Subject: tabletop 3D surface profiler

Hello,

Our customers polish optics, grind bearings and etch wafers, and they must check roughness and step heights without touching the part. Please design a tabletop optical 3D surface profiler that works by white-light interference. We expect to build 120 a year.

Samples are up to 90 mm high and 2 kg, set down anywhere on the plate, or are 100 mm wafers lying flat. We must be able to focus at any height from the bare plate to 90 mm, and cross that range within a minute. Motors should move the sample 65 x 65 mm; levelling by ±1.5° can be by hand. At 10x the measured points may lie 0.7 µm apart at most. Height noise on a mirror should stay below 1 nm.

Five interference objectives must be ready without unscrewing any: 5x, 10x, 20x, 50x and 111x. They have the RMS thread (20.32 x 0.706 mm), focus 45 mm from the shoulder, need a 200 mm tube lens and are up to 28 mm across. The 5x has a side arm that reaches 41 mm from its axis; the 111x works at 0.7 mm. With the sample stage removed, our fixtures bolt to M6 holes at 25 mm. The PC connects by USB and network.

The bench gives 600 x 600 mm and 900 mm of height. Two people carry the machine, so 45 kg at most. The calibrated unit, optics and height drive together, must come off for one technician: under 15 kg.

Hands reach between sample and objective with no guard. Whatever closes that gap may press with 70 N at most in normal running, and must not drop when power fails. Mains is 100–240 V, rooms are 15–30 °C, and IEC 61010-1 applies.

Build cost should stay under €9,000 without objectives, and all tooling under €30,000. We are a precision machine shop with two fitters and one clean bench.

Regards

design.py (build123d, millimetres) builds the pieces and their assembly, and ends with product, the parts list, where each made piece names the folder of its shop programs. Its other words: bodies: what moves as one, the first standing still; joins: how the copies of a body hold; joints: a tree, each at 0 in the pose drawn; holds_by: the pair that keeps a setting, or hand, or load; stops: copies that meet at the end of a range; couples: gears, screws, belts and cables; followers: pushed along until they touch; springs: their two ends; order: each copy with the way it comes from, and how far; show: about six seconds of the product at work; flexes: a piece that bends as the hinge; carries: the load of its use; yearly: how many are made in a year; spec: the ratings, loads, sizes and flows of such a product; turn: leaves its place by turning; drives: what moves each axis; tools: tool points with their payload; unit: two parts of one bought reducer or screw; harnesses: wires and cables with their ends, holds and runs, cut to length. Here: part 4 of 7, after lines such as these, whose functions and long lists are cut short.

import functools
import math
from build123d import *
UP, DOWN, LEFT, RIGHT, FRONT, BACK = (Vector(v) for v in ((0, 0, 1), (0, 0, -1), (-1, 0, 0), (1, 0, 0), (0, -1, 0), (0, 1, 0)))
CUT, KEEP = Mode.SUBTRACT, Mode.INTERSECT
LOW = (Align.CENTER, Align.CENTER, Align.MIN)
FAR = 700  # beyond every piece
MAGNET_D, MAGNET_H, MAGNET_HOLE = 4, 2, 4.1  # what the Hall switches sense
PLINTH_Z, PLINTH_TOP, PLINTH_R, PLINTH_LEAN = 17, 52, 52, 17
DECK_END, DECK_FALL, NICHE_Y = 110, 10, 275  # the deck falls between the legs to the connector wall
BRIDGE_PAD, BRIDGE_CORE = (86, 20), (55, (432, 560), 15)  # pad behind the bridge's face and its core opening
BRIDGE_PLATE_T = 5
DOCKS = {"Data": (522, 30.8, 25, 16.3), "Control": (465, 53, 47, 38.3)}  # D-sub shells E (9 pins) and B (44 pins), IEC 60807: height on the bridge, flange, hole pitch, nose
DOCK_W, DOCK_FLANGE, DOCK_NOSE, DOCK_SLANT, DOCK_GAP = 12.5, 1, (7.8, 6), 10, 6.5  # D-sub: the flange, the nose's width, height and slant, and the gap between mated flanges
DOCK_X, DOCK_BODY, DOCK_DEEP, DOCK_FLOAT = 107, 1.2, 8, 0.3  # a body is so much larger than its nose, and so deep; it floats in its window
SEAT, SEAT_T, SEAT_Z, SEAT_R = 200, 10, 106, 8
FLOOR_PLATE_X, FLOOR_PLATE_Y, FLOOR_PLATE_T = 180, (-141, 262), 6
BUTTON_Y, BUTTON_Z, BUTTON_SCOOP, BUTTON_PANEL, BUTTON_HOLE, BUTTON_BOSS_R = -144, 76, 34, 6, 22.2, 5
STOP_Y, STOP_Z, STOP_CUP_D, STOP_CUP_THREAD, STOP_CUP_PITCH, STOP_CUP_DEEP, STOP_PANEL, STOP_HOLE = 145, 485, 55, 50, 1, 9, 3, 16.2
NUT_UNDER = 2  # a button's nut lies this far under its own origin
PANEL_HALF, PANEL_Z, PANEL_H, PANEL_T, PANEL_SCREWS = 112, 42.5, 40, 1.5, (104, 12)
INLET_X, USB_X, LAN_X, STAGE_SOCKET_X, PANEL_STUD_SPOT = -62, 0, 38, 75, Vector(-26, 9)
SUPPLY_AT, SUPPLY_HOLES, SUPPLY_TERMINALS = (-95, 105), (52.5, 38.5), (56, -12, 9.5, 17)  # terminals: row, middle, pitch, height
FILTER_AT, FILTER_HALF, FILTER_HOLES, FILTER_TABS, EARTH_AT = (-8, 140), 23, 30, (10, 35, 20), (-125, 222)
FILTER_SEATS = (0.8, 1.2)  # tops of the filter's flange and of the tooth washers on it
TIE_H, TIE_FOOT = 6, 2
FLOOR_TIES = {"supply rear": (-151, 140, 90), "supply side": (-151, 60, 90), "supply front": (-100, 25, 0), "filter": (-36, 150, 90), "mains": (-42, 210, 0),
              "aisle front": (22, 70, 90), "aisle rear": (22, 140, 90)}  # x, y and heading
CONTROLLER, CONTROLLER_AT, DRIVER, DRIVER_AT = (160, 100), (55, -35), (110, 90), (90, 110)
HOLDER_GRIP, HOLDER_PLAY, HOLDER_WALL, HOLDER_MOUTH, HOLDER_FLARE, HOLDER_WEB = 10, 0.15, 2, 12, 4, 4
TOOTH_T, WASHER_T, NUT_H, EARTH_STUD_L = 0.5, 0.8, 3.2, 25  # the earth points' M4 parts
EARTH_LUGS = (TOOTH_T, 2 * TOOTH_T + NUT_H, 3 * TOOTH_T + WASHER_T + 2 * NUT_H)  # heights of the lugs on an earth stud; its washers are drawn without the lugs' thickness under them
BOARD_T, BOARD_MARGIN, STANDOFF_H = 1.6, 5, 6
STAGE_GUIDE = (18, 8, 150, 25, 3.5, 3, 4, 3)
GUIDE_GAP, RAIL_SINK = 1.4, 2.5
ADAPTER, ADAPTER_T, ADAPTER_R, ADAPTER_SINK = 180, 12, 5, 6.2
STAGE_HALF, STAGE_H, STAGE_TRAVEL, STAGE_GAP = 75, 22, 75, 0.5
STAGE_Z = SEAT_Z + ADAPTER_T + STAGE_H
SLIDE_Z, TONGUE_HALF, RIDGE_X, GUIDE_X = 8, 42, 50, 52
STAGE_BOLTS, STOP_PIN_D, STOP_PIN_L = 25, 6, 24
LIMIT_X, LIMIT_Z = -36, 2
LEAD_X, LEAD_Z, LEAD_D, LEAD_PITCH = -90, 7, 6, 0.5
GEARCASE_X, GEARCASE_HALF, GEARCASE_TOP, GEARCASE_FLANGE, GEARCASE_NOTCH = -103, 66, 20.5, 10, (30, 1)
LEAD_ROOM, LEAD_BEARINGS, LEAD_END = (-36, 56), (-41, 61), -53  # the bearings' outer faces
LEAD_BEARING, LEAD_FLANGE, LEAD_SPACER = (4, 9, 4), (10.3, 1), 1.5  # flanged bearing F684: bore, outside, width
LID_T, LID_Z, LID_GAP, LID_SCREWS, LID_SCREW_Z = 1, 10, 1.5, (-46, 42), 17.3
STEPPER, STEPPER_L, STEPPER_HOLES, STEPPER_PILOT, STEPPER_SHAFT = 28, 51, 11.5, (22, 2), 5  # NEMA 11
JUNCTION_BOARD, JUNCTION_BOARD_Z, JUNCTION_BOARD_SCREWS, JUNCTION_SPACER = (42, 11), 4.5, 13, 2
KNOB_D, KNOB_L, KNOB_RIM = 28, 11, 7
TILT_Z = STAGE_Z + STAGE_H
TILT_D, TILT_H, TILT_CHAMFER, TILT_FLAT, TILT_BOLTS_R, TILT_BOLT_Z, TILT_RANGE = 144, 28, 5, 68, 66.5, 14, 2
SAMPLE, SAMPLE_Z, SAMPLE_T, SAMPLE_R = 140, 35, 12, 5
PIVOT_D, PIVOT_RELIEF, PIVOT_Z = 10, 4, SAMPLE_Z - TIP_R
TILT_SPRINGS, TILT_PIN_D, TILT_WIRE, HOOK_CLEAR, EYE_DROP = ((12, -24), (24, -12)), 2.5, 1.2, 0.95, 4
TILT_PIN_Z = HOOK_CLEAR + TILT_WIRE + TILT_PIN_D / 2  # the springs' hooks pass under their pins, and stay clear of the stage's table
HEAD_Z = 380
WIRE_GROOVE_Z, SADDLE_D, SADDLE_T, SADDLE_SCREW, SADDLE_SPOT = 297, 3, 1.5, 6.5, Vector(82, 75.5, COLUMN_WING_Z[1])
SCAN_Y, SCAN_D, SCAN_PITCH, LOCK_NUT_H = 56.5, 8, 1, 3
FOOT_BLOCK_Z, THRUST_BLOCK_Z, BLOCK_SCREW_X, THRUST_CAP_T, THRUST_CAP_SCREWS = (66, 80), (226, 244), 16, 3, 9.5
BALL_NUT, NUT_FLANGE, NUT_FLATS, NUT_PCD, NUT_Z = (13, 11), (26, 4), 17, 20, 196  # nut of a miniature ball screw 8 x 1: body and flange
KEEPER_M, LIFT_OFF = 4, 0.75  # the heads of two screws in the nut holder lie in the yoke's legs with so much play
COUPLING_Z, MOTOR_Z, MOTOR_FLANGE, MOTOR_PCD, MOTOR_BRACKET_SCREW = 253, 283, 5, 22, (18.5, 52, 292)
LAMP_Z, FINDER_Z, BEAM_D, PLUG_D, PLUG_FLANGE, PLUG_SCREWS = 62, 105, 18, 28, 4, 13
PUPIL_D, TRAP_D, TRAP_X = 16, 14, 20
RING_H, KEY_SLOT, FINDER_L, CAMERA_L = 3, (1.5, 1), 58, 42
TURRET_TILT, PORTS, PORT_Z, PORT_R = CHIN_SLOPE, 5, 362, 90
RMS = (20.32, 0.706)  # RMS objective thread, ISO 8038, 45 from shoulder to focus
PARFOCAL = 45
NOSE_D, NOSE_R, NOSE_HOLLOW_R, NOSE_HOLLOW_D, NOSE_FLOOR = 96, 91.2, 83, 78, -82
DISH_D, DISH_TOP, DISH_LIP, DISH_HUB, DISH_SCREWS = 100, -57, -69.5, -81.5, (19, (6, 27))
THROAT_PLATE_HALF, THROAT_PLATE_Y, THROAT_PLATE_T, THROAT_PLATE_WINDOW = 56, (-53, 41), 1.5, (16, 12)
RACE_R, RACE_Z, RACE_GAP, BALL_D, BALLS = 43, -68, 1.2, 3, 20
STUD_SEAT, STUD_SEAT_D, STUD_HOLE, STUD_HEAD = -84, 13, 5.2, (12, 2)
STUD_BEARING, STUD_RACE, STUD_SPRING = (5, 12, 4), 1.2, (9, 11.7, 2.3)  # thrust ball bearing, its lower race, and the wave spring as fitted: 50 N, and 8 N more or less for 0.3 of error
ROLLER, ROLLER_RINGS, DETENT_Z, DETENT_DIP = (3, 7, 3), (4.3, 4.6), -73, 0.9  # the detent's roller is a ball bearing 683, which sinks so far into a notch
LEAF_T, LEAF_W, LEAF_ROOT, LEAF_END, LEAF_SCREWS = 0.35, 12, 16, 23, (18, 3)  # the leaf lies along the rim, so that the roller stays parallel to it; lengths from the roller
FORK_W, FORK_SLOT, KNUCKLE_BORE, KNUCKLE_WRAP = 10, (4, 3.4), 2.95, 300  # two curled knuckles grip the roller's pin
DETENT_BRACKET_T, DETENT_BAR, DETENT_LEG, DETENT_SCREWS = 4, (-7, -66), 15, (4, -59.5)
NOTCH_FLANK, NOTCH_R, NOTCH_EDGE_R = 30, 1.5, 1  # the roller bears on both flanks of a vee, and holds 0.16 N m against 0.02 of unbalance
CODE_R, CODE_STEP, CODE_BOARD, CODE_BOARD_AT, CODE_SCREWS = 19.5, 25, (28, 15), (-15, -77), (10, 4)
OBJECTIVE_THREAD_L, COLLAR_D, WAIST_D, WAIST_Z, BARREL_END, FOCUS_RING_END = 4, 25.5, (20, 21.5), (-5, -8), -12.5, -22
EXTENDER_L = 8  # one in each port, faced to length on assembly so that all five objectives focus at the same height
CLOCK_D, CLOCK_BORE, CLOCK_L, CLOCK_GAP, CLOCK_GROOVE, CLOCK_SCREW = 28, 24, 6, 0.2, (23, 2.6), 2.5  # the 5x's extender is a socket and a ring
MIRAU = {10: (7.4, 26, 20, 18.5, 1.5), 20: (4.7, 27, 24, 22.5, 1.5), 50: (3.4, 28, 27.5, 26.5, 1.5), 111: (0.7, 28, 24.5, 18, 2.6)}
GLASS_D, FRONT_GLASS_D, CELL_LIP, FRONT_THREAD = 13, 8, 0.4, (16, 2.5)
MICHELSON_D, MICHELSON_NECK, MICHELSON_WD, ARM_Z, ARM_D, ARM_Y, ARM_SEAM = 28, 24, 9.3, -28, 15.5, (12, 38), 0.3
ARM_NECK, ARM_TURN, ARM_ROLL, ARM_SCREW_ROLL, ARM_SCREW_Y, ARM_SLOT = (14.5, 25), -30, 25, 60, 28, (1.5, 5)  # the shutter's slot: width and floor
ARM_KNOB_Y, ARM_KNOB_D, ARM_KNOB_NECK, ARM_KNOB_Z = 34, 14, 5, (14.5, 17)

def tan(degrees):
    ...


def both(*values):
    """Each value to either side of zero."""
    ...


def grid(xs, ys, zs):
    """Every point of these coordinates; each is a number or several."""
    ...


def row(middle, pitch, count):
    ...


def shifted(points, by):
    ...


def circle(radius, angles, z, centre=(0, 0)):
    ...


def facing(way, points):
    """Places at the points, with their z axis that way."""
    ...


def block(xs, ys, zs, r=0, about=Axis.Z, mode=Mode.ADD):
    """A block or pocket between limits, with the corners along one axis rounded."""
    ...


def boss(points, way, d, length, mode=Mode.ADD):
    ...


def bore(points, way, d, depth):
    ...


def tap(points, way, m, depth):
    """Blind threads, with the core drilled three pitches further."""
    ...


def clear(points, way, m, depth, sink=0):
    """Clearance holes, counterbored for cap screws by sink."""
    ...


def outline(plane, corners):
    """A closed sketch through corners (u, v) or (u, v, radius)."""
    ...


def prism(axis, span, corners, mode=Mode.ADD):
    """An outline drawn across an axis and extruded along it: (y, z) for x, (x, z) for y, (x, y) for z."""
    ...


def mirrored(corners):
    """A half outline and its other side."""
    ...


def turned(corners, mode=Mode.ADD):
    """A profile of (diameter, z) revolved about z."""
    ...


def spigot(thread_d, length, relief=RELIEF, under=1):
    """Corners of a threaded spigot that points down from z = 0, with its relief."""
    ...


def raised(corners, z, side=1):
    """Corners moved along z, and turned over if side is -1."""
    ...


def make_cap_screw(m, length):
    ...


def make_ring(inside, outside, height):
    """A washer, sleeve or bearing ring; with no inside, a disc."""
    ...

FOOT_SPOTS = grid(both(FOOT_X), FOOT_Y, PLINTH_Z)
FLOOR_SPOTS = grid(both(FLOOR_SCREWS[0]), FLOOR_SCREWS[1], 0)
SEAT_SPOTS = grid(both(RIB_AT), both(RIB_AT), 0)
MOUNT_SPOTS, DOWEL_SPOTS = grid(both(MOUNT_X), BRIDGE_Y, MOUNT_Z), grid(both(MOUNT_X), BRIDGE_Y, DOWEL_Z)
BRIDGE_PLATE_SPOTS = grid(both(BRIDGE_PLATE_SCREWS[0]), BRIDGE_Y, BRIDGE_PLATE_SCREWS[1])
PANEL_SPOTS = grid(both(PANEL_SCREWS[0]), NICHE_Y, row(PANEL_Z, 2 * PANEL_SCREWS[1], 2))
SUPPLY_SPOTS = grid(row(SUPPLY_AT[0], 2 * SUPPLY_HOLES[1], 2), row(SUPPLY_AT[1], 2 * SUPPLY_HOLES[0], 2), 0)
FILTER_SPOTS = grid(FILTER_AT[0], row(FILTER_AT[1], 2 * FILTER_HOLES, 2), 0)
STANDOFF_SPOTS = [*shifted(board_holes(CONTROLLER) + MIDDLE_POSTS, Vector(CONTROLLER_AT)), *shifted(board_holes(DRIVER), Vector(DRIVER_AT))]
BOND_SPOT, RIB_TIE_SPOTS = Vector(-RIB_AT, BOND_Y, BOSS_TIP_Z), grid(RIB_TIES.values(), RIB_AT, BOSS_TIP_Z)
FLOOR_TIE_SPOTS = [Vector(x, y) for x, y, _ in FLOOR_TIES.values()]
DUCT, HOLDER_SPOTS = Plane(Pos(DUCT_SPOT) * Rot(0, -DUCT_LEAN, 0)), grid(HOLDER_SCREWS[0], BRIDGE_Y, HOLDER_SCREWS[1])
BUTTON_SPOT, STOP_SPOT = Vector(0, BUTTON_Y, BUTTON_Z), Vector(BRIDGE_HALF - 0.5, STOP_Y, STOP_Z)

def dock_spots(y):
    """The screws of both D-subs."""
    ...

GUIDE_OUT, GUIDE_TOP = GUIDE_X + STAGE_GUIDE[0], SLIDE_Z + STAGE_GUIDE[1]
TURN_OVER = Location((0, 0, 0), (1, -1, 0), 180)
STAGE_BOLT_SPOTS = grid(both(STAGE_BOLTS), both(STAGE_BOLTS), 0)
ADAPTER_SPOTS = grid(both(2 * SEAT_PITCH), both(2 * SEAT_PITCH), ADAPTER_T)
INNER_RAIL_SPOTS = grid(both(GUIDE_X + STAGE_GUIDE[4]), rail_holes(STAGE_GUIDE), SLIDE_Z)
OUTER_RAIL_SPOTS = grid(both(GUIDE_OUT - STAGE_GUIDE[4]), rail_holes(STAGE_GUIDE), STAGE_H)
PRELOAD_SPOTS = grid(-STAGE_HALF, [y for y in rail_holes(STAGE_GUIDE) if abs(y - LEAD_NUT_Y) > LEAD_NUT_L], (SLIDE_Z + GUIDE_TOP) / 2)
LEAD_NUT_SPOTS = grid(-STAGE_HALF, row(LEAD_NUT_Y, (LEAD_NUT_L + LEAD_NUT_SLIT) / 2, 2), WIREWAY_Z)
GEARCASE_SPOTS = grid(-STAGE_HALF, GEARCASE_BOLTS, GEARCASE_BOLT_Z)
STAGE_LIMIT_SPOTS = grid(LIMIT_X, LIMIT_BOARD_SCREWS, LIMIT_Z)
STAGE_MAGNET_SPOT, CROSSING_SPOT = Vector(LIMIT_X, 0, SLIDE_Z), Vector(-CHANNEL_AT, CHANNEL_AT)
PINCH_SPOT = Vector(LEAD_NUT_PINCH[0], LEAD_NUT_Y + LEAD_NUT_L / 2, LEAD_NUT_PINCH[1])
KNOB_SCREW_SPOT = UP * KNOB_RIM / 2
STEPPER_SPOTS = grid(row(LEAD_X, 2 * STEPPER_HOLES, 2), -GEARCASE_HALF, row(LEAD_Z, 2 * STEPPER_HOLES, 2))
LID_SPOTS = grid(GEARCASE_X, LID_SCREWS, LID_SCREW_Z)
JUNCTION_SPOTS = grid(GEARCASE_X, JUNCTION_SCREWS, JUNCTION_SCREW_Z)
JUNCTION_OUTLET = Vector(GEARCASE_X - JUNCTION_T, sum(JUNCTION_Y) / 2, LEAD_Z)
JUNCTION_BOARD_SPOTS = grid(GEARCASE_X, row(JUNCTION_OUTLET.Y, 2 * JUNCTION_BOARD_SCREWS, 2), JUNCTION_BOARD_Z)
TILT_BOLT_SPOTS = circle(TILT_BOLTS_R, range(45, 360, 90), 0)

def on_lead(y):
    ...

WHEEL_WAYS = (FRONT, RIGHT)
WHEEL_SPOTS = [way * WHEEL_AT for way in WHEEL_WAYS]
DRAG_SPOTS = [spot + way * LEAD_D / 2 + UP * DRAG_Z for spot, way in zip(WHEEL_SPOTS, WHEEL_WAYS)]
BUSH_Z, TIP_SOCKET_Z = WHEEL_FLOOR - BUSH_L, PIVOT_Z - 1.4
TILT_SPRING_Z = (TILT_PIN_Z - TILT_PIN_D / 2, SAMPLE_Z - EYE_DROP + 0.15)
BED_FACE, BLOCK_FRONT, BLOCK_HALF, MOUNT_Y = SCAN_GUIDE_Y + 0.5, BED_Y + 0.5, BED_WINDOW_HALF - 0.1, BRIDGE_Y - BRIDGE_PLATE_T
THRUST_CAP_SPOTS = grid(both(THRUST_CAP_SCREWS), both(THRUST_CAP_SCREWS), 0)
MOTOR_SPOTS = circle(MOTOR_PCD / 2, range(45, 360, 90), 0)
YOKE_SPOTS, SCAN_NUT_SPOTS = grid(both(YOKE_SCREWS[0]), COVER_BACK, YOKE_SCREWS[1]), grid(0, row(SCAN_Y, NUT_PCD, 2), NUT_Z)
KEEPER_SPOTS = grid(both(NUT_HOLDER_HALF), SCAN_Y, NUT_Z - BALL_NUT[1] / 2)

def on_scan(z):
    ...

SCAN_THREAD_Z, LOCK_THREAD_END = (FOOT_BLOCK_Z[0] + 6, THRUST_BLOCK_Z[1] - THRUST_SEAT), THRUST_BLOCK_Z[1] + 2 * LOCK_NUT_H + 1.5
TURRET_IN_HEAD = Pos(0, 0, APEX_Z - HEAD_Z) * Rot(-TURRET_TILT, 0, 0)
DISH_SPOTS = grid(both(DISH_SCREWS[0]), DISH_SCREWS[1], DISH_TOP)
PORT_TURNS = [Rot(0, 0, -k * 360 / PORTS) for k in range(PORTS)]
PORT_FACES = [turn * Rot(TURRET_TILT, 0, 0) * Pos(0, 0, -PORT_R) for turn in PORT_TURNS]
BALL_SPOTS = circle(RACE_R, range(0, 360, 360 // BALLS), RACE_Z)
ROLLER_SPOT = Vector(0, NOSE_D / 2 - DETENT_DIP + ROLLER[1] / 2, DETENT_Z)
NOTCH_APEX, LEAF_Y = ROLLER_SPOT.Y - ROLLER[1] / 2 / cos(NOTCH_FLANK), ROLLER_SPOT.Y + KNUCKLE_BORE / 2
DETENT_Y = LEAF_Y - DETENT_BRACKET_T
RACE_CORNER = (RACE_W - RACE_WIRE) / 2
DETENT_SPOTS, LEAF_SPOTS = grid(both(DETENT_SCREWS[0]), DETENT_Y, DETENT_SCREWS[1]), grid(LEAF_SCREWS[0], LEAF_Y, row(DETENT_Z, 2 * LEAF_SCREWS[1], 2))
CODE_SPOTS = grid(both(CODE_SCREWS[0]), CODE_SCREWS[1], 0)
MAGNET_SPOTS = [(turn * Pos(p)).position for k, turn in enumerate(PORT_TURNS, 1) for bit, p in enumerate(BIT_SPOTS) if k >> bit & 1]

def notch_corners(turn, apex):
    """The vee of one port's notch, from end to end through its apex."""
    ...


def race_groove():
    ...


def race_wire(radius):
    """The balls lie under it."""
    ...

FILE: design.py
def make_inner_race_wire():
    return race_wire(RACE_R - RACE_CORNER)


def make_outer_race_wire():
    return race_wire(RACE_R + RACE_CORNER)


def dome(radius, d, top, mode=Mode.ADD):
    """A ball's face about the turret's origin, out to a diameter and up to a height."""
    with BuildSketch(Plane.XZ) as section:
        with BuildLine():
            arc = TangentArc((0, -radius), (d / 2, -math.sqrt(radius**2 - d**2 / 4)), tangent=(1, 0))
            Polyline(arc @ 1, (d / 2, top), (0, top), arc @ 0)
        make_face()
    revolve(section.sketch, Axis.Z, mode=mode)


def make_turret_dish():
    face, lip = RACE_Z + RACE_GAP / 2, NOSE_D + 0.8
    beam = Plane(PORT_FACES[0])
    with BuildPart() as dish:
        turned([(0, face), (lip, face), (lip, DISH_LIP), (DISH_D, DISH_LIP), (DISH_D, DISH_TOP), (0, DISH_TOP)])
        race_groove()
        dome(NOSE_HOLLOW_R - 0.5, NOSE_HOLLOW_D - 1, face)
        bore([UP * DISH_HUB], DOWN, NOSE_HOLLOW_D, FAR)
        tap([UP * DISH_HUB], UP, 4, 9)
        bore([beam.origin], beam.z_dir, PUPIL_D, PORT_R)
        clear(shifted(DISH_SPOTS, UP * (DISH_HUB - DISH_TOP)), UP, 4, FAR, DISH_TOP - DISH_HUB - 8)
        block(both(CODE_BOARD[0] / 2 + 0.5), row(CODE_BOARD_AT[0], CODE_BOARD[1] + 1, 2), (CODE_BOARD_AT[1], 0), 3, mode=CUT)
        bore(shifted(CODE_SPOTS, Vector(0, *CODE_BOARD_AT)), DOWN, 2, FAR)
        block(both(FAR), (DETENT_Y, FAR), (-FAR, 0), mode=CUT)
        block(both(11), (RACE_R, FAR), (-FAR, face), mode=CUT)
        tap(DETENT_SPOTS, FRONT, 2, 5.5)
    return dish.part


def make_throat_plate():
    """Lies on the dish, and shuts the cover's opening against dust and stray light."""
    half, span = THROAT_PLATE_HALF, (DISH_TOP, DISH_TOP + THROAT_PLATE_T)
    with BuildPart() as plate:
        prism("z", span, mirrored([(half, THROAT_PLATE_Y[0], half - 1), (half, THROAT_PLATE_Y[1], 3)]))
        bore([FRONT * DISH_TOP * tan(TURRET_TILT)], DOWN, BEAM_D + 2, FAR)
        clear(DISH_SPOTS, UP, 4, THROAT_PLATE_T)
        block(both(THROAT_PLATE_WINDOW[0] / 2), row(CODE_BOARD_AT[0] + CODE_SCREWS[1], THROAT_PLATE_WINDOW[1], 2), span, 3, mode=CUT)  # the code board's wires
    return plate.part


def notched_rim():
    """The track of the detent's roller: a vee for each port, with its edges rounded."""
    notches = [notch_corners(turn, NOTCH_APEX) for turn in PORT_TURNS]
    vees = [outline(Plane.XY, [(p.X, p.Y, r) for p, r in zip(corners, (0, NOTCH_R, 0))]) for corners in notches]
    with BuildSketch() as rim:
        Circle(NOSE_D / 2)
        add(vees, mode=CUT)
        fillet([rim.vertices().sort_by_distance(end)[0] for corners in notches for end in corners[::2]], NOTCH_EDGE_R)
    return rim.sketch


def make_nosepiece():
    face = RACE_Z - RACE_GAP / 2
    with BuildPart() as nose:
        dome(NOSE_R, DISH_D, face)
        extrude(notched_rim(), amount=FAR, dir=DOWN, mode=KEEP)
        dome(NOSE_HOLLOW_R, NOSE_HOLLOW_D, face, CUT)
        boss([UP * NOSE_FLOOR], DOWN, NOSE_HOLLOW_D / 2, 2)
        race_groove()
        bore([Vector()], DOWN, STUD_HOLE, FAR)
        bore([UP * STUD_SEAT], DOWN, STUD_SEAT_D, FAR)
        bore(MAGNET_SPOTS, UP, MAGNET_HOLE, 6)
        for port in map(Plane, PORT_FACES):
            bore([port.origin], port.z_dir, RMS[0], 10)
            bore([port.origin], -port.z_dir, COLLAR_D + 1, 2)
    return nose.part


def make_ball_cage():
    with BuildPart() as cage:
        add(make_ring(2 * RACE_R - 6, 2 * RACE_R + 6, 0.8))
        bore(BALL_SPOTS, UP, BALL_D + 0.1, FAR)
    return cage.part


def make_turret_stud():
    """The step under its head centres the wave spring."""
    (d, high), pilot = STUD_HEAD, STUD_SPRING[0] - 0.4
    head = STUD_SEAT - DISH_HUB - STUD_BEARING[2] - STUD_SPRING[2]
    with BuildPart() as stud:
        turned([(0, 8), *raised(spigot(4, 8), 0, -1), (STUD_BEARING[0], 0), (STUD_BEARING[0], head + 1.5), (pilot, head + 1.5), (pilot, head), (d, head), (d, head - high, 0.5), (0, head - high)])
        block(both(d), both(KEY_SLOT[0] / 2), (-FAR, head - high + KEY_SLOT[1]), mode=CUT)
    return stud.part


def make_detent_bracket():
    """Reaches from the dish's flat down beside the nosepiece's rim"""
    (start, under), foot = DETENT_BAR, DETENT_Z - LEAF_W / 2
    with BuildPart() as bracket:
        prism("y", (DETENT_Y, LEAF_Y), [(start, DISH_TOP, 1), (start, under, 1), (DETENT_LEG, under, 2), (DETENT_LEG, foot, 1), (LEAF_END, foot, 1), (LEAF_END, DISH_TOP, 6)])
        clear(DETENT_SPOTS, BACK, 2, DETENT_BRACKET_T)
        bore(LEAF_SPOTS, FRONT, 2, DETENT_BRACKET_T)
    return bracket.part


def leaf_strip(tip, span, mode=Mode.ADD):
    """The leaf's outline, with its fork ending at tip, and its screw holes."""
    half = [(FORK_SLOT[0], FORK_SLOT[1] / 2, 0.5), (tip, FORK_SLOT[1] / 2, 0), (tip, FORK_W / 2, 0), (FORK_SLOT[0], FORK_W / 2, 0), (LEAF_ROOT, LEAF_W / 2, 0), (LEAF_END, LEAF_W / 2, 1)]
    prism("y", span, [(x, DETENT_Z + side * z, r) for side in both(1) for x, z, r in half[::side]], mode)
    clear(LEAF_SPOTS, BACK, 2, LEAF_T)


def make_detent_leaf():
    with BuildPart() as leaf:
        with BuildSketch(Plane.YZ), Locations((LEAF_Y + LEAF_T / 2, DETENT_Z)):
            Rectangle(LEAF_T, LEAF_W)
        revolve(axis=Axis(ROLLER_SPOT, UP), revolution_arc=KNUCKLE_WRAP)
        block((0, LEAF_END), (LEAF_Y, LEAF_Y + LEAF_T), row(DETENT_Z, LEAF_W, 2))
        leaf_strip(-KNUCKLE_BORE, (0, FAR), KEEP)
    return leaf.part


def make_detent_roller():
    """The bearing's outer ring."""
    with BuildPart() as ring:
        add(make_ring(ROLLER_RINGS[1], *ROLLER[1:]))
        chamfer(ring.edges().filter_by(GeomType.CIRCLE).group_by(SortBy.RADIUS)[-1], 0.3)
    return ring.part


def make_code_board():
    with BuildPart() as board:
        block(both(CODE_BOARD[0] / 2), both(CODE_BOARD[1] / 2), (0, BOARD_T), 3)
        bore(CODE_SPOTS, UP, 2.2, BOARD_T)
    return board.part


# ---------------------------------------------------------------- objectives

RMS_SPIGOT = raised(spigot(RMS[0], OBJECTIVE_THREAD_L), 0, -1)
COLLAR = [(GLASS_D, 0), (GLASS_D - 1, 0), (GLASS_D - 1, OBJECTIVE_THREAD_L), *RMS_SPIGOT, (COLLAR_D, 0), (COLLAR_D, WAIST_Z[0])]
CLOCK_WAYS, CLOCK_Z, MICHELSON_TIP = circle(1, range(30, 360, 120), 0), CLOCK_L / 2 - EXTENDER_L, MICHELSON_WD - PARFOCAL
ARM = facing(BACK, [UP * ARM_Z])[0] * Rot(0, 0, ARM_ROLL)
ARM_KNOB = ARM * facing(FRONT, [UP * ARM_KNOB_Y])[0]


def make_parfocal_extender():
    room = OBJECTIVE_THREAD_L + 2 - EXTENDER_L
    with BuildPart() as extender:
        turned([(15, OBJECTIVE_THREAD_L), *RMS_SPIGOT, (COLLAR_D, 0), (COLLAR_D, 0.5 - EXTENDER_L), (COLLAR_D - 1, -EXTENDER_L), (RMS[0], -EXTENDER_L), (RMS[0], room), (15, room)])
    return extender.part


def make_clocking_socket():
    """The 5x's arm can't swing past its neighbours. So the 5x is pushed straight into this socket, its arm is turned outward, and set screws lock it"""
    end, floor = CLOCK_GAP - EXTENDER_L, CLOCK_L - EXTENDER_L
    with BuildPart() as socket:
        turned([(15, OBJECTIVE_THREAD_L), *RMS_SPIGOT, (COLLAR_D, 0), (CLOCK_D, -1), (CLOCK_D, end), (CLOCK_BORE, end), (CLOCK_BORE, floor), (15, floor)])
        for way in CLOCK_WAYS:
            bore([UP * CLOCK_Z], way, CLOCK_SCREW, CLOCK_D)
    return socket.part


def make_clocking_ring():
    """Screwed onto the 5x's RMS thread. Its groove keeps it from dropping while the set screws are only eased"""
    d, (root, width), low, top = CLOCK_BORE - 0.04, CLOCK_GROOVE, -EXTENDER_L, CLOCK_L - EXTENDER_L
    under, over = row(CLOCK_Z, width, 2)
    with BuildPart() as ring:
        turned([(RMS[0], low), (d, low), (d, under), (root, under), (root, over), (d, over), (d, top - 0.3), (d - 0.6, top), (RMS[0], top)])
    return ring.part


def mirau_ends(power):
    """Heights of the tip, and of the barrel's end behind the black front."""
    tip = MIRAU[power][0] - PARFOCAL
    return tip, tip + MIRAU[power][4]


def make_mirau_barrel(power):
    (_, ring, nose, _, _), end = MIRAU[power], mirau_ends(power)[1]
    with BuildPart() as barrel:
        turned([*COLLAR, *zip(WAIST_D, WAIST_Z), (COLLAR_D, WAIST_Z[1]), (COLLAR_D, BARREL_END), (ring, BARREL_END - 0.5), (ring, FOCUS_RING_END + 0.5), (ring - 1, FOCUS_RING_END),
                (nose - 2, FOCUS_RING_END), (nose - 2, FOCUS_RING_END - 1), (nose, FOCUS_RING_END - 1), (nose, end + 0.4), (nose - 0.8, end), (GLASS_D, end)])
        bore([UP * end], UP, *FRONT_THREAD)
    return barrel.part


def make_mirau_front(power):
    face, (tip, end) = MIRAU[power][3], mirau_ends(power)
    with BuildPart() as front:
        turned([(FRONT_GLASS_D, tip), (face - 1, tip), (face, tip + 0.5), (face, end), *raised([(FRONT_THREAD[0], 0), FRONT_THREAD, (GLASS_D, FRONT_THREAD[1]), (GLASS_D, 0), (FRONT_GLASS_D, 0)], end)])
    return front.part


def make_objective_glass(power):
    """Lens groups, splitter and reference mirror as one glass"""
    tip, end = mirau_ends(power) if power in MIRAU else (MICHELSON_TIP, MICHELSON_TIP + 2 * CELL_LIP)
    with BuildPart() as glass:
        turned([(0, tip + CELL_LIP), (FRONT_GLASS_D, tip + CELL_LIP), (FRONT_GLASS_D, end), (GLASS_D, end), (GLASS_D, 0), (0, 0)])
    return glass.part


def make_michelson_barrel():
    tip, seam, inner = MICHELSON_TIP, ARM_Z + ARM_D / 2 + 0.5, MICHELSON_D - 2 * ARM_SEAM
    with BuildPart() as barrel:
        turned([*COLLAR, (MICHELSON_NECK, WAIST_Z[0]), (MICHELSON_NECK, BARREL_END + 2), (MICHELSON_D, BARREL_END), (MICHELSON_D, seam + 2 * ARM_SEAM), (inner, seam + ARM_SEAM), (MICHELSON_D, seam),
                (MICHELSON_D, tip + 0.5), (MICHELSON_D - 1, tip), (FRONT_GLASS_D, tip), (FRONT_GLASS_D, tip + 2 * CELL_LIP), (GLASS_D, tip + 2 * CELL_LIP)])
        block(both(FAR), (ARM_Y[0], FAR), (tip, seam), mode=CUT)
        add(ARM * reference_arm())
    return barrel.part


def reference_arm():
    """Its z runs outward from the objective's axis. The screw that holds the mirror's return spring stays above the objective's tip."""
    (root, end), (neck, step) = ARM_Y, ARM_NECK
    with BuildPart() as arm:
        turned([(0, root), (neck, root), (neck, step), (ARM_D, step), (ARM_D, end - 0.5), (ARM_D - 1, end), (0, end)])
        with Locations(Rot(0, 0, -ARM_ROLL)), Locations(*grid(both(ARM_SLOT[1] + ARM_D / 2), 0, root + 1)):
            Box(ARM_D, ARM_D, ARM_SLOT[0], align=LOW, mode=CUT)
        bore([Vector(0, -ARM_D / 4, ARM_KNOB_Y)], FRONT, ARM_KNOB_NECK, ARM_D)
        with Locations(Rot(0, 0, ARM_SCREW_ROLL - ARM_ROLL)), Locations(*facing(BACK, [Vector(0, ARM_D / 2 - 0.6, ARM_SCREW_Y)])):
            add(make_cap_screw(3, 6))
    return arm.part

def make_arm_knob():
    """Tilts the reference mirror; heights from the arm's axis."""
    low, top = ARM_KNOB_Z
    with BuildPart() as knob:
        turned([(0, ARM_D / 4), (ARM_KNOB_NECK, ARM_D / 4), (ARM_KNOB_NECK, low), (ARM_KNOB_D, low, 0.5), (ARM_KNOB_D, top, 0.5), (0, top)])
    return knob.part


# ---------------------------------------------------------------- places, in the order of assembly

PLACES, FASTENERS, BODIES, JOINS = {}, {}, {"frame": []}, []
SCREW_KINDS = {"Cap": "ISO4762", "Sunk": "ISO10642", "Button": "ISO7380", "Set": "ISO4026"}


def put(body, name, *places):
    """Gives a piece further copies on a body, and returns their names."""
    known = PLACES.setdefault(name, [])
    names = [f"{name}-{len(known) + k + 1}" for k in range(len(places))]
    known += places
    BODIES.setdefault(body, []).extend(names)
    return names


def step(names, way, travel=40, frame=Location(), **more):
    return {"put": names, "from": [round(v, 6) for v in Plane(frame).from_local_coords(way) - frame.position], "travel": travel, **more}


def fit(body, name, frame, spots, way, travel=40, come=None):
    """The step that puts copies at spots of a frame, their z axis that way; they come from there too, unless told."""
    return step(put(body, name, *(frame * at for at in facing(way, spots))), come or way, travel, frame)


def mount(body, name, frame, come, travel=40):
    """The step that puts a piece which is drawn in its module's frame."""
    return step(put(body, name, frame), come, travel, frame)


def screws(body, kind, m, length, frame, spots, way, lift=0, travel=None, finish="blackened steel"):
    """The step that drives screws whose heads face that way, lift above the spots."""
    name = f"{kind} screw M{m}x{length}"
    FASTENERS[name] = {"bought": f"{SCREW_KINDS[kind]} M{m}x{length}", "material": finish.removeprefix("blackened "), "finish": finish}
    return fit(body, name, frame, shifted(spots, way * lift), way, travel or length + 20)


def together(first, *others):
    return {**first, "put": [name for s in (first, *others) for name in s["put"]]}


def joined(one, how, to):
    JOINS.extend([name, to, how] for name in one["put"])
    return one


def locked(one, to):
    """A thread that turns, or that holds a setting without being tight, goes in with locking compound."""
    return joined(one, "glue", to)


def group(name, steps, come, travel, frame=Location()):
    """A sub-assembly that is built aside, and the step that puts it."""
    return [{"group": name, "steps": steps}, step(["@" + name], come, travel, frame)]


def tie_steps(body, frame, spots, way, lift=0):
    """Cable tie mounts with their screws, on a plate of thickness lift."""
    return [step(put(body, "Tie mount", *(frame * at * Pos(0, 0, lift) * Rot(0, 0, 90) for at in facing(way, spots))), way, 60), screws(body, "Button", 3, 8 + lift, frame, spots, way, TIE_FOOT + lift)]


def last(name):
    return f"{name}-{len(PLACES[name])}"


HERE = Location()
FLOOR, SEATED, STAGE, TILT, HEAD = (Pos(0, 0, z) for z in (PLINTH_Z, SEAT_Z, STAGE_Z, TILT_Z, HEAD_Z))
PANEL = facing(BACK, [Vector(0, NICHE_Y, PANEL_Z)])[0]
INLET = PANEL * Pos(INLET_X, 0, PANEL_T) * Rot(0, 0, 90)
ROCKER = INLET * Pos(0, 14, 2) * Rot(0, -9, 0)
BUTTON, STOP = facing(FRONT, [BUTTON_SPOT])[0], facing(RIGHT, [STOP_SPOT + LEFT * STOP_CUP_DEEP])[0]
TURRET = HEAD * TURRET_IN_HEAD
CODE = TURRET * Pos(0, *CODE_BOARD_AT)
STAGE_AXES = {"x": STAGE * TURN_OVER, "y": STAGE}
JUNCTION = STAGE_AXES["x"] * Plane((GEARCASE_X - JUNCTION_SPACER, JUNCTION_OUTLET.Y, JUNCTION_BOARD_Z), FRONT, LEFT).location
SUPPLY, FILTER = FLOOR * Pos(*SUPPLY_AT) * Rot(0, 0, 90), FLOOR * Pos(*FILTER_AT)


def dock_steps(half, y, way):
    return [*(fit("frame", f"{name} {half}", HERE, [Vector(DOCK_X, y, z)], way) for name, (z, *_) in DOCKS.items()), screws("frame", "Button", 3, 6, HERE, dock_spots(y), way, DOCK_FLANGE)]


def lug_steps(frame, spot, way, z, washer=False):
    """What holds the earth lugs at one height of a stud: a lock washer and a nut of their own, over a plain washer if there are two lugs."""
    lock = z + WASHER_T * washer
    return [fit("frame", name, frame, [spot + way * at], way) for name, at in (*[("Washer M4", z)] * washer, ("Tooth washer", lock), ("Nut M4", lock + TOOTH_T))]


def stand_steps():
    on = "frame"
    return [
        {"put": put(on, "Stand casting", HERE)},
        fit(on, "Foot cup", HERE, FOOT_SPOTS, UP, come=DOWN),
        together(*(joined(fit(on, "Isolating pad", HERE, [p + DOWN * PLINTH_Z], UP, come=DOWN), "glue", f"Foot cup-{k}") for k, p in enumerate(FOOT_SPOTS, 1))),
        together(mount(on, "Power switch", BUTTON, UP, 90), mount("power button", "Power button", BUTTON, UP)),
        fit(on, "Power switch nut", BUTTON, [DOWN * (BUTTON_PANEL - NUT_UNDER)], UP, 36, DOWN),
        {"group": "duct holder", "steps": [
            mount(on, "Upper duct holder", HERE, BACK),
            joined(fit(on, "Insert M4", HERE, shifted(HOLDER_SPOTS, BACK * BRIDGE_PAD[1]), FRONT), "press", "Upper duct holder-1"),
        ]},
        {"put": ["@duct holder"], "path": [[0, 0, 20], [-92, 0, 0], [0, -150, 0]]},  # through the bridge's core opening
        screws(on, "Sunk", 4, 30, HERE, HOLDER_SPOTS, FRONT),
        mount(on, "Leg duct", DUCT.location, DOWN, 450),
        {"put": put(on, "Lower duct holder", HERE), "path": [list(DUCT.z_dir * -15), [-30, 0, 0], [0, 0, -90]]},
        *tie_steps(on, HERE, RIB_TIE_SPOTS, DOWN, HOLDER_WEB),
        *group("stop", [
            fit(on, "Stop cup", HERE, [STOP_SPOT], RIGHT),
            together(mount(on, "Stop switch", STOP, UP, 60), mount("stop button", "Stop button", STOP, UP)),
            fit(on, "Stop switch nut", STOP, [DOWN * (STOP_PANEL - NUT_UNDER)], UP, come=DOWN),
            mount(on, "Stop contacts", STOP, DOWN),
        ], RIGHT, 80),
        *(fit(on, name, HERE, [BOND_SPOT + DOWN * k * TOOTH_T], DOWN) for k, name in enumerate(("Tooth washer", "Tooth washer", "Earth screw"))),
        mount(on, "Seat plate", SEATED, UP),
        screws(on, "Sunk", 4, 12, SEATED, SEAT_SPOTS, UP),
        joined(fit(on, "Dowel 8x24", HERE, shifted(DOWEL_SPOTS, BACK * 12), FRONT), "press", "Stand casting-1"),
        mount(on, "Bridge plate", HERE, FRONT),
        screws(on, "Sunk", 4, 12, HERE, BRIDGE_PLATE_SPOTS, FRONT, BRIDGE_PLATE_T),
        *dock_steps("socket", MOUNT_Y, FRONT),
    ]


def electronics_steps():
    on, earth = "frame", Vector(EARTH_AT)
    return [
        *group("electronics", [
            mount(on, "Floor plate", FLOOR, DOWN),
            joined(fit(on, "Earth stud", FLOOR, [earth + DOWN * FLOOR_PLATE_T], UP, come=DOWN), "press", "Floor plate-1"),
            mount(on, "Power supply", SUPPLY, UP),
            screws(on, "Sunk", 3, 8, FLOOR, SUPPLY_SPOTS, DOWN, FLOOR_PLATE_T),
            together(mount(on, "Mains filter", FILTER, UP), *(mount(on, "Filter terminals", FILTER * Rot(0, 0, turn), UP) for turn in (0, 180))),
            fit(on, "Tooth washer M3", FLOOR, shifted(FILTER_SPOTS, UP * FILTER_SEATS[0]), UP),
            screws(on, "Button", 3, 6, FLOOR, FILTER_SPOTS, UP, FILTER_SEATS[1]),
            fit(on, "Tooth washer", FLOOR, [earth], UP),
            *(one for k, z in enumerate(EARTH_LUGS) for one in lug_steps(FLOOR, earth, UP, z, k > 0)),
            step(put(on, "Tie mount", *(FLOOR * Pos(x, y) * Rot(0, 0, heading) for x, y, heading in FLOOR_TIES.values())), UP),
            screws(on, "Button", 3, 8, FLOOR, FLOOR_TIE_SPOTS, UP, TIE_FOOT),
            fit(on, "Standoff", FLOOR, STANDOFF_SPOTS, UP),
            mount(on, "Controller board", FLOOR * Pos(*CONTROLLER_AT, STANDOFF_H), UP),
            mount(on, "Driver board", FLOOR * Pos(*DRIVER_AT, STANDOFF_H), UP),
            screws(on, "Cap", 3, 5, FLOOR, STANDOFF_SPOTS, UP, STANDOFF_H + BOARD_T),
        ], DOWN, 80),
        screws(on, "Sunk", 4, 12, FLOOR, FLOOR_SPOTS, DOWN, FLOOR_PLATE_T),
        *group("connectors", [
            mount(on, "Connector panel", PANEL, UP),
            joined(fit(on, "Panel earth stud", PANEL, [PANEL_STUD_SPOT + UP * PANEL_T], DOWN, come=UP), "press", "Connector panel-1"),
            fit(on, "Tooth washer", PANEL, [PANEL_STUD_SPOT], DOWN),
            *lug_steps(PANEL, PANEL_STUD_SPOT, DOWN, EARTH_LUGS[0]),
            together(joined(mount(on, "Mains inlet", INLET, UP), "snap", "Connector panel-1"), mount("mains rocker", "Mains rocker", ROCKER, UP)),
            *(fit(on, name, PANEL, [Vector(x, 0, PANEL_T)], UP) for name, x in (("USB socket", USB_X), ("Network socket", LAN_X), ("Stage socket", STAGE_SOCKET_X))),
            fit(on, "Data socket nut", PANEL, grid((USB_X, LAN_X), 0, 0), DOWN),
            fit(on, "Stage socket nut", PANEL, [RIGHT * STAGE_SOCKET_X], DOWN),
        ], BACK, 120),
        screws(on, "Button", 3, 8, HERE, PANEL_SPOTS, BACK, PANEL_T),
    ]


def slide_steps(axis, outer, plate, housing, lid):
    """One axis of the stage, built on the cross slide: outer is the body of its table or base."""
    at, on, rotor = STAGE_AXES[axis], "cross slide", f"{axis} rotor"
    sides = [at * Rot(0, 0, turn) for turn in (0, 180)]
    ends = [([on_lead(y)], way) for y, way in zip(LEAD_BEARINGS, (FRONT, BACK))]
    knob = on_lead(-GEARCASE_HALF - STEPPER_L - KNOB_L - 1)
    return [
        *(together(mount(on, "Stage guide", side * Pos(GUIDE_X, 0, SLIDE_Z), UP), mount(outer, "Stage runner", side * Pos(GUIDE_OUT, 0, SLIDE_Z) * Rot(0, 0, 180), UP)) for side in sides),
        screws(on, "Cap", 3, 10, at, INNER_RAIL_SPOTS, UP, STAGE_GUIDE[1] - 3.1),
        *group(plate.lower(), [
            mount(outer, plate, at, UP),
            joined(fit(outer, "Magnet", at, [STAGE_MAGNET_SPOT + UP * MAGNET_H], DOWN), "glue", f"{plate}-1"),
        ], UP, 40, at),
        screws(outer, "Button", 4, 10, at, OUTER_RAIL_SPOTS, UP, -RAIL_SINK),
        locked(screws(outer, "Set", 3, 5, at, PRELOAD_SPOTS, LEFT), f"{plate}-1"),
        mount(outer, "Nut shim", at, LEFT),
        *group(f"{axis} nut", [mount(outer, "Stage nut", at, LEFT), screws(outer, "Cap", 2.5, 8, at, [PINCH_SPOT], BACK, -3)], LEFT, 40, at),
        screws(outer, "Cap", 2.5, 25, at, LEAD_NUT_SPOTS, LEFT, -STAGE_HALF - LEAD_X + 5.5),
        mount(on, housing, at, LEFT),
        screws(on, "Cap", 3, 30, at, GEARCASE_SPOTS, LEFT, -STAGE_HALF - GEARCASE_X - 3.5),
        fit(rotor, "Stage screw", at, [on_lead(0)], BACK, 140),
        *(together(fit(on, "Lead bearing outer", at, spot, way), fit(rotor, "Lead bearing inner", at, spot, -way)) for spot, way in ends),
        *(fit(rotor, "Bearing spacer", at, spot, way) for spot, way in ends),
        *(locked(fit(rotor, "Thin nut M4", at, shifted(spot, way * LEAD_SPACER), way), last("Stage screw")) for spot, way in ends),
        joined(fit(rotor, "Stage coupling", at, [on_lead(LEAD_END - 8.5)], BACK, come=FRONT), "clamp", last("Stage screw")),
        together(fit(on, "Stage motor", at, [on_lead(-GEARCASE_HALF)], BACK, come=FRONT), joined(fit(rotor, "Stage motor shaft", at, [on_lead(-GEARCASE_HALF)], BACK), "clamp", last("Stage coupling"))),
        screws(on, "Cap", 2.5, 50, at, STEPPER_SPOTS, FRONT, STEPPER_L - 5),
        fit(rotor, "Stage knob", at, [knob], BACK, come=FRONT),
        locked(screws(rotor, "Set", 3, 10, at, [knob + BACK * KNOB_SCREW_SPOT.Z], RIGHT, 12.5), last("Stage knob")),
        mount(on, lid, at, LEFT),
        screws(on, "Button", 2.5, 4, at, LID_SPOTS, LEFT, LID_T),
    ]


def stage_steps():
    on, lower = "cross slide", STAGE_AXES["x"]
    return [
        mount("frame", "Adapter plate", SEATED, UP),
        screws("frame", "Cap", 6, 16, SEATED, ADAPTER_SPOTS, UP, -ADAPTER_SINK),
        *group("stage", [
            mount(on, "Cross slide", STAGE, UP),
            joined(fit(on, "Stop pin", STAGE, [DOWN * STOP_PIN_L / 2], UP), "press", "Cross slide-1"),
            *(one for at in STAGE_AXES.values() for one in (mount(on, "Limit board", at * Pos(LIMIT_X, 0, LIMIT_Z), UP), screws(on, "Cap", 2, 5, at, STAGE_LIMIT_SPOTS, UP, BOARD_T))),
            *slide_steps("x", "frame", "Stage base", "Rear screw housing", "Rear housing lid"),
            *slide_steps("y", "table", "Stage table", "Screw housing", "Housing lid"),
            fit(on, "Board spacer", lower, JUNCTION_BOARD_SPOTS, LEFT),
            mount(on, "Junction board", JUNCTION, UP),
            screws(on, "Cap", 2, 8, lower, JUNCTION_BOARD_SPOTS, LEFT, JUNCTION_SPACER + BOARD_T),
            mount(on, "Junction box", lower, LEFT),
            screws(on, "Cap", 2.5, 10, lower, JUNCTION_SPOTS, LEFT, 6),
            joined(fit(on, "Cable sleeve", lower, [JUNCTION_OUTLET], LEFT), "snap", "Junction box-1"),
        ], UP, 60),
        screws("frame", "Cap", 4, 16, STAGE, STAGE_BOLT_SPOTS, UP, 8 - STAGE_H, 60),
        together(*(fit("frame", name, PANEL, [Vector(STAGE_SOCKET_X, 0, PANEL_T + 3)], UP) for name in ("Stage plug", "Stage plug nut"))),
    ]


def tilt_steps():
    on, top, wheels = "table", "sample plate", ("front wheel", "side wheel")
    springs = [TILT * Pos(*p) * Rot(0, 0, 45) for p in TILT_SPRINGS]
    return [
        *group("tilt unit", [
            mount(on, "Tilt base", TILT, UP),
            joined(step(put(on, "Tilt bush", *(TILT * Plane(spot + UP * BUSH_Z, way, UP).location for spot, way in zip(WHEEL_SPOTS, WHEEL_WAYS))), UP), "press", "Tilt base-1"),
            *(fit(wheel, "Tilt wheel", TILT, [spot], UP) for wheel, spot in zip(wheels, WHEEL_SPOTS)),
            *(joined(fit(wheel, "Tip ball", TILT, [spot + UP * PIVOT_Z], UP), "glue", f"Tilt wheel-{k}") for k, (wheel, spot) in enumerate(zip(wheels, WHEEL_SPOTS), 1)),
            *(fit(on, "Drag screw", TILT, [spot], way) for spot, way in zip(DRAG_SPOTS, WHEEL_WAYS)),
            fit(on, "Pivot ball", TILT, [UP * PIVOT_Z], UP),
            *group("sample plate", [
                fit(top, "Sample plate", TILT, [UP * SAMPLE_Z], UP),
                *(joined(fit(top, seat, TILT, [spot + UP * SAMPLE_Z], UP, come=DOWN), "glue", "Sample plate-1") for seat, spot in zip(("Vee seat", "Flat seat"), WHEEL_SPOTS)),
                step(put(top, "Spring eye", *(at * Pos(0, 0, SAMPLE_Z) for at in springs)), DOWN),
            ], UP, 40),
            {"put": put(on, "Tilt spring", *(at * Pos(0, 0, TILT_SPRING_Z[0]) for at in springs)), "in_place": "opened"},
            {"put": put(on, "Spring pin", *(at * Pos(0, 8, TILT_PIN_Z) * Rot(90, 0, 0) for at in springs)), "from": list(DOWN), "travel": 40},
        ], UP, 40),
        screws(on, "Cap", 4, 20, TILT, TILT_BOLT_SPOTS, UP, TILT_BOLT_Z, 60),
    ]


def spindle_steps():
    on, rotor, top = "frame", "z rotor", THRUST_BLOCK_Z[1]

    def bearing(z, come):
        return together(fit(on, "Bearing 626 outer", HEAD, [on_scan(z)], UP, 50, come), fit(rotor, "Bearing 626 inner", HEAD, [on_scan(z)], UP))

    return [
        together(fit(rotor, "Scan screw", HEAD, [on_scan(0)], UP), fit("z nut", "Scan nut", HEAD, [on_scan(NUT_Z)], UP)),
        mount("z nut", "Nut holder", HEAD, DOWN, 150),
        screws("z nut", "Cap", 3, 10, HEAD, SCAN_NUT_SPOTS, UP, NUT_FLANGE[1]),
        mount("head", "Nut yoke", HEAD, UP, 90),
        *(locked(screws("z nut", "Cap", KEEPER_M, 6, HEAD, [spot], way), "Nut holder-1") for spot, way in zip(KEEPER_SPOTS, (LEFT, RIGHT))),
        *group("thrust block", [mount(on, "Thrust block", HEAD, UP), joined(fit(on, "End buffer", HEAD, [on_scan(THRUST_BLOCK_Z[0])], DOWN), "glue", "Thrust block-1")], UP, 60),
        bearing(top - 12, UP),
        bearing(top - 6, UP),
        *(fit(rotor, "Lock nut M6", HEAD, [on_scan(z)], UP) for z in (top, top + LOCK_NUT_H)),
        fit(on, "Thrust cap", HEAD, [on_scan(top)], UP),
        screws(on, "Cap", 2.5, 8, HEAD, shifted(THRUST_CAP_SPOTS, on_scan(top)), UP, THRUST_CAP_T),
        *group("foot block", [mount(on, "Foot block", HEAD, UP), joined(fit(on, "End buffer", HEAD, [on_scan(FOOT_BLOCK_Z[1])], UP), "glue", "Foot block-1")], DOWN, 40),
        bearing(SCAN_THREAD_Z[0] - 6, DOWN),
        fit(rotor, "E-clip 5", HEAD, [on_scan(SCAN_THREAD_Z[0] - 6.7)], UP, 20, LEFT),
        joined(fit(rotor, "Scan coupling", HEAD, [on_scan(COUPLING_Z)], UP), "clamp", "Scan screw-1"),
        *group("scan motor", [
            mount(on, "Motor bracket", HEAD, UP),
            together(fit(on, "Scan motor", HEAD, [on_scan(MOTOR_Z)], DOWN, come=UP), joined(fit(rotor, "Scan motor shaft", HEAD, [on_scan(MOTOR_Z)], DOWN), "clamp", "Scan coupling-1")),
            screws(on, "Sunk", 3, 8, HEAD, shifted(MOTOR_SPOTS, on_scan(MOTOR_Z)), DOWN, MOTOR_FLANGE),
        ], UP, 40),
    ]


def saddle_steps(on, name, d, saddle):
    at = HEAD * saddle.location
    return [mount(on, name, at, UP, 15), screws(on, "Cap", 3, d + 7, at, [BACK * SADDLE_SCREW], UP, d + SADDLE_T)]
